**Background**

Builders of gantries, robot beams and hand-guided lifters need a flat vacuum suction cup to lift sheet metal, glass, plastic and coated board. They buy single cups through dealers and fit them to holders they already own. Users replace worn sealing parts themselves, often with the cup still on the machine.

**Goals**

- Hold 1,870 N at 0.6 bar below atmosphere: a level load of 95 kg with a safety factor of 2.
- Hold an upright sheet that loads the cup sideways with 466 N at the same vacuum.
- Take up at least 6 mm of difference in sheet height, then hold the sheet steady.
- Leave no permanent dent in steel sheet 1.5 mm thick, and no dark marks on glass or white board.
- Let the user change the worn sealing part by hand, without tools.

**Constraints**

- The cup works within a clear circle of 240 mm, also when loaded. It is at most 30 mm tall when free, and weighs at most 1.1 kg.
- The holder has a male G1/2 thread (ISO 228-1) up to 12 mm long, with a flat sealing washer 29 mm across. The cup hangs on it and is evacuated through it by a hose of 12 mm bore. Some machines can supply up to 0.8 bar.
- A second connection, G1/4 female, must be reachable from above for a touch valve or vacuum switch. It must see the working vacuum, and is closed on delivery.
- Sheets are clean, dry or wet from washing, and between -20 and 130 °C.
- Volume is 1,500 a year. The maker is a small machining and rubber-moulding shop. Its lathe has no tool for cutting grooves in a face, and its moulds are opened and stripped by hand.

# The design

**1. How large a circle the load needs**

A vacuum of 0.6 bar is 0.06 N/mm². Holding 1,870 N takes 1,870 / 0.06 = 31,200 mm², a circle of 199 mm. That leaves nothing for a lip that lets go early, so I make the free lip 228 mm across. Its full circle gives 0.06 × π/4 × 228² = 2,450 N. Flattened, the lip spreads to about 235 mm by estimate, which leaves 5 mm of the 240 mm circle for heat and moulding spread; section 11 shows that they can use it up.

There are two load cases:
- Level: 95 × 9.81 = 932 N along the centre line.
- Upright: 466 N across the working face, carried by friction.

**2. A rigid plate inside a replaceable rubber ring**

I considered three layouts.
- *Rubber bonded to metal.* It holds well, but a worn lip scraps the metal and the threads too.
- *A bellows cup.* It gives more travel. A plate thick enough for the holder's thread leaves only about 15 mm of the 30 mm height for folds, and the side load would pass through them.
- *A flat ring stretched over a plate.* The ring peels off by hand and the plate stays on the machine. I choose this one.

A screwed clamp ring would hold the rubber more firmly, but the user would need a tool.

The plate is 181 mm across, so the atmosphere holds 0.06 × π/4 × 181² = 1,540 N on the metal itself. That exceeds the 932 N level load, so in normal lifting the rubber mainly seals. Beyond 1,540 N the rest hangs on the lip and its root.

The plate's size also decides when the soft lip peels off. With a 163 mm plate and a 210 mm lip I estimate 1,550 N, which is 320 N short. It equals a circle of 181.4 mm, 18.4 mm wider than that plate. Plate and lip are therefore both 18 mm larger: the same lip then lets go at a circle of 181 + 18.4 = 199.4 mm, or 0.06 × π/4 × 199.4² = 1,870 N.

**3. Travel first, then a firm stop**

The lip is one cone, tapering from just under 5 mm at its root to about 1 mm at the edge. Its edge stands 7.5 mm below the pads, which covers the 6 mm asked for.

The sheet then lands on three rows of eight pads, 1.5 mm high and all in one plane. They stop the travel, carry the side load and support thin sheet. The widest unsupported area is the centre, together with the clearance round the second port. A circle of 38 mm radius encloses it. In 1.5 mm sheet the bending stress there is 1.24 × 0.06 × 38² / 1.5² = 48 MPa, well below the yield of mild steel.

**4. Keeping the air path open when the sheet has landed**

Eight radial grooves, 8 mm wide and 1.5 mm deep, part the pads and lead to a 58 mm centre recess and the G1/2 bore. Together they pass 8 × 8 × 1.5 = 96 mm². The 12 mm hose has 113 mm², so the grooves are the slightly narrower passage. I accept that, because wider grooves take away pad area.

A low inner edge runs round the lip's root. It stops 0.5 mm short of the pads' plane, so the room under the lip stays connected to the pump. It is not a second seal.

**5. Holding the ring without screws or glue**

- *Collar.* The pocket is moulded 2.8 mm smaller than the plate. Moulded rubber may vary by about 1.5 mm at this size, so some grip remains at room temperature.
- *Bead and hook.* The collar turns in over the rim as a bead 3 mm thick. The bead lies in a 1.5 mm step and stands 1.5 mm above the top face. From it a hook, 4.3 mm wide and 8 mm long, hangs in a groove 4.5 mm wide and 8.5 mm deep. When the lip drags the bead outward, the hook bears on the groove's outer wall.
- *Hub.* The rubber floor is 1.5 mm thick and would sag at its middle. A rubber hub with a 23.8 mm bore grips the plate's 25 mm threaded boss. As moulded it has 1 mm of room outside and 0.5 mm above, so trapped air can leave.

The bead's opening is 148.2 mm as moulded and must pass a 181 mm rim, a stretch of 22 %. This is why the walls at collar and bead are only about 3 mm, and why the rim's lower edge has a 3 mm radius to lead the ring on.

**6. The plate: thickness and strength**

The holder's thread sets the thickness. A 1 mm spot face, 12 mm of thread and 1.5 mm in reserve make 14.5 mm. The holder's end therefore stays inside the plate and clear of the sheet.

For strength I put the whole 1,870 N at the rim, which is harsher than service, and treat the plate as radial strips.
- Beside the boss, 8.5 mm is left above the hub groove: 1,870 × 78 / (π × 25) = 1,860 N mm per mm, and 6 × 1,860 / 8.5² = 154 MPa.
- Where the top face is milled lower, 9.5 mm is left: 1,870 × 40.5 / (π × 100) = 241 N mm per mm, and 6 × 241 / 9.5² = 16 MPa.
- Under the hook groove, a fine V-groove in the underside leaves 3.5 mm: 1,870 × 12 / (π × 157) = 45 N mm per mm, and 6 × 45 / 3.5² = 22 MPa.

Aluminium 6061-T6 yields at about 240 MPa. At 0.8 bar the level sheet still pulls with only 932 N, so in service the plate sees about half these stresses. With its top face at full height the plate would weigh 0.88 kg and the cup about 1.1 kg, its whole limit. The face is therefore 5 mm lower between the ports and the hook groove, from 100 to 141 mm across, and the plate weighs 287 cm³ × 2.7 = 0.77 kg. In steel it would weigh 2.3 kg and break the mass limit alone.

**7. The rubber**

Nitrile rubber does not last at 130 °C. EPDM can, but its usual black filler marks light surfaces. Unpigmented silicone of 60 Shore A covers the temperature range without dark marks. Its weakness is that it swells in oils and solvents, so it suits clean or washed sheets only.

**8. The second port**

A G1/4 thread runs right through the plate, 36 mm from the centre and on the line of one radial groove. A 16 mm window in the rubber opens it to the vacuum, and also lets air out from behind the floor. A bought R1/4 taper plug of zinc-plated steel closes it. The plug is 7 mm long, sits 0.8 mm below the top face and has a 6 mm hexagon socket.

There are no drives or cables. Pump, valve and hose belong to the machine, which must keep the vacuum on in an emergency stop.

**9. Making 1,500 a year**

- *Plate.* Saw a slice of 190 mm bar. Turn the step, rim, spot face and bore in one chucking, so that the sealing faces run true. Mill the underside, the port and both threads, then turn the plate over and mill the hook groove and the lower part of the top face. A casting die would not pay at this number, and the threads and sealing faces would need machining anyway.
- *Ring.* Compression mould it in three tool parts: a bottom plate, a top plate and a loose core that fills the pocket. The ring is stretched off the core by hand, which again calls for thin walls. Trim the flash and post-cure.
- *Plug.* Buy it.

**10. Assembly and service**

1. Wash the plate and check the rim for burrs.
2. Coat the plug with anaerobic sealant and screw it in from above until the taper is tight.
3. Lay the ring on its lip and line up its window with the port.
4. Push one side of the plate under the bead, then work the far side over the rim.
5. Press the hook into its groove all round, and the hub on to the boss.
6. Evacuate on glass to 0.6 bar, shut off and watch the pressure.

To change a ring with the plate still on the machine, peel off the old one and work the new one over the rim from below, its window on the port. Then repeat steps 5 and 6.

**11. Check against the brief**

The model still has the pocket only 2.8 mm smaller than the plate; the tighter pocket and the smaller lip that the table calls for before release are not yet in it.

| Target | Verdict |
|---|---|
| 1,870 N at 0.6 bar | To be tested. The full circle gives 2,450 N in theory, but I estimate that the soft lip peels off at 0.06 × π/4 × 199.4² = 1,870 N, which leaves nothing in hand |
| 95 kg level, factor 2 | To be tested. By the same estimate 1,870 / 932 = 2.0 at 0.6 bar. A sheet could drop, so a pull test before release must reach 1,870 N; if the lip lets go sooner, the rated load comes down to half of what it held, which misses the 95 kg and must first be put to the buyer |
| 466 N upright | To be tested. It needs friction of at least 466 / 2,450 = 0.19 just to hold, so wet sheets are the risk. To keep a factor of 2 against a fall, the test before release must reach 932 N on wet sheets, a friction of 932 / 2,450 = 0.38; if they slip, the gripper needs a ledge under the sheet's lower edge |
| 6 mm travel | Met: 7.5 mm |
| No dent in 1.5 mm steel | Met by calculation: 48 MPa at 0.6 bar, 64 MPa at 0.8 bar, where even soft drawing sheet yields only from about 100 MPa |
| No dark marks | To be tested; the rubber has no pigment |
| Ring changed by hand | To be tested; 22 % stretch |
| 240 mm circle | Not shown, and by estimate missed at worst when hot: about 235 mm when flattened, and (235 - 2.8) × (1 + 0.00025 × 110) = 239 mm with the ring heated right through to 130 °C and loose on the rim. The moulding spread of 1.5 mm takes that just past the limit, so before release the lip must be made smaller, by an amount still to be worked out together with its hold. Both widths, cold and hot, are to be measured in the pull test |
| 30 mm height | Met: 26.5 mm over the bead |
| 1.1 kg | Met: specified at 1.05 kg; by volume about 0.99 kg, of which the plate is 0.77 kg |
| G1/2 holder, 12 mm thread | Met: 13.5 mm from spot face to underside, and the spot face is 32 mm across for the 29 mm washer |
| 12 mm hose | Fits, with the grooves 15 % narrower than its bore |
| G1/4 port | Met: open to one groove, plugged on delivery |
| -20 to 130 °C | **Missed** at the hot end. The silicone lasts, but a ring heated right through to 130 °C grows by about 178 × 0.00025 × 110 = 4.9 mm, more than its 2.8 mm grip on the rim. The hook and the vacuum must then hold it. Before release the pocket must be moulded smaller, so that its grip exceeds growth and moulding spread together, 4.9 + 1.5 = 6.4 mm on the 181 mm plate; that makes the ring harder to fit by hand. Still to be worked out are the sizes of hook, bead, collar and lip, which all stretch further out with a tighter pocket: unchanged, the flattened lip would reach about 239 mm cold and just over 240 mm at 130 °C. A trial must then show that the ring still goes on by hand |
| 1,500 a year in this shop | The plate needs no casting die and no face grooving on the lathe. Stripping the ring off its core by hand is to be tested |

The main trade-off is the soft lip. It seals readily and strips from the mould, but it lets go before the full circle's force is reached. The excess over the plate's own share, 1,870 - 1,540 = 330 N, is the least that collar, bead and hook must carry at that point. That hold needs a pull test too.

design.py (build123d, millimetres) builds the pieces and their assembly, and ends with product, the parts list, where each made piece names the folder of its shop programs. Its other words: bodies: what moves as one, the first standing still; joins: how the copies of a body hold; joints: a tree, each at 0 in the pose drawn; order: each copy with the way it comes from, and how far; show: about six seconds of the product at work; stands: false if it is held, hung or bolted down; mounted: what a wall, door or bench holds; part_of: the larger machine; limbs: a latch, tab or flap that bends as part of its piece; carries: the load of its use; yearly: how many are made in a year; spec: the ratings, loads, sizes and flows of such a product; tools: tool points with their payload; tolerances: datums, sizes and fits that matter, by piece.

FILE: design.py
"""Flat vacuum suction cup, 228 mm: a silicone sealing ring stretched over an aluminium support plate and hooked into it.

Air leaves from under the lip past the inner edge, along the grooves between the pads, through the centre recess and up the G1/2 thread.
The atmosphere flattens the lip until the workpiece lies on the pads; the load hangs on the plate's thread.
"""
from math import asin, atan, cos, degrees, hypot, isclose, radians, sin, tan

from build123d import *


# Height stack, from the free lip's edge upward; plate and ring are both drawn at these heights
stroke = 7.5  # until the workpiece lands on the pads
pad_h = 1.5
floor_t = 1.5
plate_t = 14.5
floor_z = stroke + pad_h
plate_z = floor_z + floor_t
top_z = plate_z + plate_t

# Vacuum connection: G1/2 female, ISO 228-1, with a spot face for the holder's sealing washer
vacuum_d, vacuum_pitch = 20.955, 1.814
spot_d, spot_depth = 32, 1

# Auxiliary port for a touch valve or a vacuum switch: G1/4 female, ISO 228-1
port_d, port_pitch = 13.157, 1.337
port_y = 36

# Support plate
plate_d = 181  # it fills the collar and backs the lip's root
face_d = 151  # the bare top face
relief_in_d, relief_out_d, relief_depth = 100, 141, 5  # the top face is milled lower between the ports and the hook groove, to save weight
edge_break = 0.5
step_depth = 1.5  # seat of the ring's bead
hook_groove_w, hook_groove_depth = 4.5, 8.5  # in the step, round the top face: the bead's hook hangs in it
rim_r, rim_lead_r = 2.5, 3  # the rim's upper edge, and the lower one that leads the ring on
score_d, score_depth = 157, 1
dish_d, dish_depth = 57, 1.5
hub_groove_d, hub_groove_depth = 45, 5  # room for the rubber hub, depth
boss_d = 25
step_z = top_z - step_depth
hook_groove_d = face_d + 2 * hook_groove_w

# Sealing ring: a wall of about 3 at collar and bead, so that it strips off the mould's core and stretches over the plate
# It is drawn as moulded, so it lies in the plate by its grips; fitted, all from hook to collar stands 1.4 further out
lip_d, lip_edge_t, lip_land = 228, 1, 0.8
lip_root_z, lip_blend_r = 14, 3  # where the lip's back meets the collar
collar_d, collar_r = 185, 4.5
bead_proud = 1.5  # the bead swells above the top face, round on both sides
crease_z, crease_r, crease_depth = 21, 1, 0.4  # fine groove between bead and collar
rim_grip, boss_grip = 2.8, 1.2  # so much smaller than the plate: the stretched collar grips and seals, and the hub holds the floor up
hook_play, hook_lead_r = 0.2, 1  # beside the hook, which lets the air out of its groove, and the round of its tip
tip_clear = 0.5  # hook and hub stay so far off the floors of their grooves
inner_edge_d, inner_edge_w = 180, 3
inner_edge_gap = 0.5  # the pads land first, so the room under the lip stays open to the pump
recess_d, recess_floor_d = 58, 52
hub_d = 43  # it touches only the boss, so no air is shut in behind it
hub_chamfer, hub_lead_l, hub_lead_angle = 1.2, 2, 20  # lead-ins outside and in its bore
hub_proud = 0.5
wedge_d, wedge_h, wedge_edge_r = 42, 0.5, 0.3  # the low pads on the hub, height
window_d, window_clear_d = 16, 20  # opening at the auxiliary port, and the pads' setback round it
pad_rows = [(115, 170), (80, 103), (59, 73)]  # inner and outer diameters
grooves, groove_w = 8, 8
pad_corner_r, wedge_corner_r = 1.5, 2
soft_r = 0.5
collar_z = top_z + bead_proud
recess_z = floor_z + dish_depth
hub_z = recess_z - hub_proud
bead_d, hub_bore_d = face_d - rim_grip, boss_d - boss_grip

# Port plug: R1/4 male, ISO 7-1; a short pattern that leaves the port's lower half open
plug_l, plug_sunk, plug_chamfer = 7, 0.8, 0.7
plug_taper, plug_gauge = 1 / 16, 1.5  # it has the port's diameter so far under its top, and wedges tight in the port's first turns
plug_key, plug_key_depth = 6, 4

# The lip is one unbroken cone that bends all round; its stroke is stated as the swing of equal sectors
# The sectors don't stretch: they spread the lip to 231.5, where the rubber reaches about 235
lip_sectors = 16
lip_bend_r, lip_bend_z = 99.5, 7.2  # its bend is gathered in this circle, in the middle of the rubber
lip_run = lip_d / 2 - lip_land - lip_bend_r
lip_swing = round(degrees(atan(lip_bend_z / lip_run) + asin((stroke - lip_bend_z) / hypot(lip_run, lip_bend_z))))  # edge level with the pads

pose = Plane(origin=(0, 0, lip_d / 2), x_dir=(0, 0, 1), z_dir=(0, 1, 0))
toward_holder, toward_work, downward = [0, 1, 0], [0, -1, 0], [0, 0, -1]

# The atmosphere holds 1540 N on the plate itself, and the rest hangs on lip and hook
# By estimate the soft lip peels off the work at about 1870 N, before the hook gives: a safety factor of 2 on the full payload, with nothing in hand
vacuum_bar, suction_newtons, payload_kg, hose_bore = 0.6, 1870, 95, 12
upright_newtons = round(payload_kg / 2 * 9.81)


def half_section(*corners):
    """A face to revolve about z, through (radius, height) corners; a third number rounds that corner."""
    with BuildSketch() as sketch:
        Polygon(*[corner[:2] for corner in corners], align=None)
        for r, z, radius in (corner for corner in corners if len(corner) == 3):
            fillet(sketch.vertices().sort_by_distance((r, z, 0))[0], radius)
    return Plane.XZ * sketch.sketch


def radial_grooves():
    """The air ways that part all rows of pads, as a sketch."""
    with BuildSketch() as ways:
        with PolarLocations(0, grooves):
            Rectangle(plate_d / 2, groove_w, align=(Align.MIN, Align.CENTER))
    return ways.sketch


def make_support_plate():
    spot_z, dish_z, hub_floor_z, hook_floor_z = top_z - spot_depth, plate_z + dish_depth, plate_z + hub_groove_depth, step_z - hook_groove_depth
    with BuildPart() as plate:
        revolve(half_section(
            # Threaded boss, hub groove and dish
            (vacuum_d / 2, plate_z + edge_break),
            (vacuum_d / 2 + edge_break, plate_z),
            (boss_d / 2 - edge_break, plate_z),
            (boss_d / 2, plate_z + edge_break),
            (boss_d / 2, hub_floor_z),
            (hub_groove_d / 2, hub_floor_z),
            (hub_groove_d / 2, dish_z + edge_break),
            (hub_groove_d / 2 + edge_break, dish_z),
            (dish_d / 2 - dish_depth, dish_z),
            (dish_d / 2, plate_z),
            # V-groove
            (score_d / 2 - score_depth, plate_z),
            (score_d / 2, plate_z + score_depth),
            (score_d / 2 + score_depth, plate_z),
            # Rim, step and hook groove
            (plate_d / 2, plate_z, rim_lead_r),
            (plate_d / 2, step_z, rim_r),
            (hook_groove_d / 2 + edge_break, step_z),
            (hook_groove_d / 2, step_z - edge_break),
            (hook_groove_d / 2, hook_floor_z),
            (face_d / 2, hook_floor_z),
            (face_d / 2, top_z - edge_break),
            (face_d / 2 - edge_break, top_z),
            # Lower part of the top face
            (relief_out_d / 2 + edge_break, top_z),
            (relief_out_d / 2, top_z - edge_break),
            (relief_out_d / 2, top_z - relief_depth),
            (relief_in_d / 2, top_z - relief_depth),
            (relief_in_d / 2, top_z - edge_break),
            (relief_in_d / 2 - edge_break, top_z),
            # Spot face and the thread's mouth
            (spot_d / 2 + spot_depth, top_z),
            (spot_d / 2, spot_z),
            (vacuum_d / 2 + edge_break, spot_z),
            (vacuum_d / 2, spot_z - edge_break),
        ), axis=Axis.Z)
        # Auxiliary port, countersunk from both faces
        with Locations(Location((0, port_y, top_z)), Location((0, port_y, plate_z), (180, 0, 0))):
            CounterSinkHole(port_d / 2, port_d / 2 + edge_break, counter_sink_angle=90)
    return plate.part


def make_sealing_ring():
    pocket_r, hook_r = (plate_d - rim_grip) / 2, (hook_groove_d - rim_grip) / 2 - hook_play
    hub_top_z, hook_z, inner_edge_z = plate_z + hub_groove_depth - tip_clear, step_z - hook_groove_depth + tip_clear, stroke + inner_edge_gap
    with BuildPart() as ring:
        revolve(half_section(
            # Hub, and the pocket for the plate
            (hub_bore_d / 2, hub_top_z - hub_lead_l),
            (hub_bore_d / 2 + hub_lead_l * tan(radians(hub_lead_angle)), hub_top_z, soft_r),
            (hub_d / 2 - hub_chamfer, hub_top_z),
            (hub_d / 2, hub_top_z - hub_chamfer),
            (hub_d / 2, plate_z + dish_depth, soft_r),
            (dish_d / 2 - dish_depth, plate_z + dish_depth),
            (dish_d / 2, plate_z),
            (pocket_r, plate_z, rim_lead_r),
            (pocket_r, step_z, rim_r),
            # Hook, bead and collar
            (hook_r, step_z, soft_r),
            (hook_r, hook_z, hook_lead_r),
            (bead_d / 2, hook_z, hook_lead_r),
            (bead_d / 2, collar_z, collar_r),
            (collar_d / 2, collar_z, collar_r),
            # Lip
            (collar_d / 2, lip_root_z, lip_blend_r),
            (lip_d / 2, lip_edge_t),
            (lip_d / 2, 0, soft_r),
            (lip_d / 2 - lip_land, 0),
            # Inner edge
            (inner_edge_d / 2 + inner_edge_w / 2, floor_z, soft_r),
            (inner_edge_d / 2 + inner_edge_w / 6, inner_edge_z, soft_r),
            (inner_edge_d / 2 - inner_edge_w / 6, inner_edge_z, soft_r),
            (inner_edge_d / 2 - inner_edge_w / 2, floor_z, soft_r),
            # Centre recess, in which the grooves meet
            (recess_d / 2, floor_z),
            (recess_floor_d / 2, recess_z),
            (hub_d / 2 + hub_proud, recess_z),
            (hub_d / 2, hub_z),
            (hub_bore_d / 2, hub_z, soft_r),
        ), axis=Axis.Z)
        # Crease round the collar
        with Locations((0, 0, crease_z)):
            Torus(collar_d / 2 - crease_depth + crease_r, crease_r, mode=Mode.SUBTRACT)
        # Three rows of pads, parted by the radial grooves and set back from the auxiliary port
        with BuildSketch(Plane.XY.offset(floor_z)) as pads:
            for inner_d, outer_d in pad_rows:
                Circle(outer_d / 2)
                Circle(inner_d / 2, mode=Mode.SUBTRACT)
            add(radial_grooves(), mode=Mode.SUBTRACT)
            with Locations((0, port_y)):
                Circle(window_clear_d / 2, mode=Mode.SUBTRACT)
            fillet(pads.vertices(), pad_corner_r)
        extrude(amount=-pad_h)
        fillet(ring.faces(Select.LAST).filter_by(Plane.XY).group_by(Axis.Z)[0].edges(), soft_r)
        # Wedges on the hub, between which the grooves run on to the bore
        with BuildSketch(Plane.XY.offset(hub_z)) as wedges:
            Circle(wedge_d / 2)
            add(radial_grooves(), mode=Mode.SUBTRACT)
            fillet(wedges.vertices(), wedge_corner_r)
        extrude(amount=-wedge_h)
        fillet(ring.faces(Select.LAST).filter_by(Plane.XY).group_by(Axis.Z)[0].edges(), wedge_edge_r)
        # Window for the auxiliary port, through which the floor's back is evacuated too
        with Locations(Location((0, port_y, floor_z), (180, 0, 0))):
            CounterSinkHole(window_d / 2, window_d / 2 + floor_t / 2, counter_sink_angle=90)
    return ring.part


def make_port_plug():
    """Bought: a headless taper plug with a hexagon socket; its top face is at z = 0."""
    top_d = port_d + plug_gauge * plug_taper
    with BuildPart() as plug:
        Cone((top_d - plug_l * plug_taper) / 2, top_d / 2, plug_l, align=(Align.CENTER, Align.CENTER, Align.MAX))
        chamfer(plug.edges().filter_by(GeomType.CIRCLE), plug_chamfer)
        with BuildSketch():
            RegularPolygon(plug_key / 2, 6, major_radius=False)
        extrude(amount=-plug_key_depth, mode=Mode.SUBTRACT)
    return plug.part


def posed(x, y, z):
    return list(pose.from_local_coords((x, y, z)))


def lip_sector(k):
    """Sector k of the lip, which swings up about the tangent to its root."""
    angle, half = radians(360 * k / lip_sectors), radians(180 / lip_sectors + 0.01)  # neighbours just overlap
    out_x, out_y = cos(angle), sin(angle)
    # The box runs from one neighbour to the next; where the lip crosses it squarely, it is drawn out to take the whole width
    middle_r = (lip_d + collar_d) / 4
    xs = sorted((middle_r * cos(angle + side) for side in (-half, half)), key=abs)
    ys = sorted((middle_r * sin(angle + side) for side in (-half, half)), key=abs)
    if isclose(abs(out_x), abs(out_y)):
        xs[1], ys[1] = lip_d * out_x, lip_d * out_y
    elif abs(out_x) > abs(out_y):
        xs = [xs[0] / 2, lip_d * out_x]
    else:
        ys = [ys[0] / 2, lip_d * out_y]
    return {"name": f"lip sector {k + 1}", "of": "Sealing ring-1", "box": [[min(xs), min(ys), -1], [max(xs), max(ys), lip_bend_z]],
            "at": posed(lip_bend_r * out_x, lip_bend_r * out_y, lip_bend_z), "axis": list(pose.x_dir * out_y - pose.y_dir * out_x), "range": [0, lip_swing]}


if __name__ == "__main__":
    assembly = Compound(children=[
        Location(pose) * make_support_plate(),  # Support plate-1
        Location(pose) * make_sealing_ring(),  # Sealing ring-1
        Location(pose) * Location((0, port_y, top_z - plug_sunk)) * make_port_plug(),  # Port plug-1
    ])

lip = [lip_sector(k) for k in range(lip_sectors)]
lip_free, lip_touching, lip_flat = ({sector["name"]: share * lip_swing for sector in lip} for share in (0, 0.25, 1))
on_spot_face, on_rim = [(spot_d + vacuum_d) / 4, 0, top_z - spot_depth], [plate_d / 2, 0, (plate_z + step_z) / 2]  # the sealing faces

product = {
    "name": "Flat vacuum suction cup 228, silicone, G1/2",
    "yearly": 1500,
    "pieces": {
        "Support plate": {"folder": "support_plate", "material": "aluminium 6061-T6", "finish": "aluminium",
                          "threads": [{"male": False, "d": vacuum_d, "pitch": vacuum_pitch, "from": [0, 0, top_z - spot_depth], "to": [0, 0, plate_z]},
                                      {"male": False, "d": port_d, "pitch": port_pitch, "from": [0, port_y, top_z], "to": [0, port_y, plate_z]}]},
        # A tear-resistant grade of 60 Shore A, unpigmented and post-cured
        "Sealing ring": {"folder": "sealing_ring", "material": "silicone", "finish": "#c0c6bb translucent silicone"},
        "Port plug": {"bought": "hexagon socket taper plug R1/4 x 7", "material": "steel", "finish": "zinc steel", "grams": 5,
                      "threads": [{"male": True, "d": port_d, "pitch": port_pitch, "from": [0, 0, 0], "to": [0, 0, -plug_l]}]},
    },
    "bodies": {"cup": ["Support plate-1", "Sealing ring-1", "Port plug-1"]},
    "joins": [
        ["Sealing ring-1", "Support plate-1", "snap"],  # held by its own stretch and by its hook behind the rim, and peeled off when worn
        ["Port plug-1", "Support plate-1", "glue"],  # run in until its taper is tight; anaerobic resin seals the thread
    ],
    # No drives and no electrics: pump, valve and vacuum switch belong to the gripper, and only the lip moves
    "joints": [],
    "limbs": lip,
    "tools": [{"on": "Sealing ring-1", "at": posed(0, 0, stroke), "payload_kg": payload_kg}],
    "order": [
        {"put": ["Support plate-1"]},
        {"put": ["Port plug-1"], "from": toward_holder, "travel": 15},
        {"put": ["Sealing ring-1"], "from": toward_work, "travel": 30},  # window on the port; worked over the rim one side first, then hook and hub pressed home
    ],
    "show": [
        {"move": lip_touching, "seconds": 1.5},  # set down on the workpiece
        {"move": lip_flat, "seconds": 1},  # evacuated
        {"move": lip_flat, "seconds": 2},  # carrying
        {"move": lip_free, "seconds": 1.5},  # vented
    ],
    "stands": False,
    "mounted": ["Support plate-1"],  # on the gripper's G1/2 holder, which is sold apart
    "part_of": "vacuum gripper",
    "carries": [{"on": ["Sealing ring-1"], "newtons": suction_newtons, "way": toward_work}],  # the workpiece touches only the ring
    "tolerances": {
        "Support plate": {"general": "ISO 2768-mK", "datums": [on_spot_face, on_rim],
                          "features": [{"at": on_rim, "size": "h11", "ra": 1.6}, {"at": on_spot_face, "place": 0.1, "ra": 1.6}]},
    },
    "spec": {
        "size": [lip_d, collar_z, lip_d],
        "grams": 1050,
        "mates": [["Support plate-1", "G1/2"], ["Support plate-1", "G1/4"]],
        "loads": [{"on": "Sealing ring-1", "newtons": upright_newtons, "way": downward, "at": posed(0, 0, stroke)}],
        # The pressure is so much below the atmosphere's
        "flows": [{"of": "air", "bar": vacuum_bar, "in": posed(0, 0, stroke), "out": posed(0, 0, top_z - 2 * spot_depth), "bore": hose_bore}],
    },
}
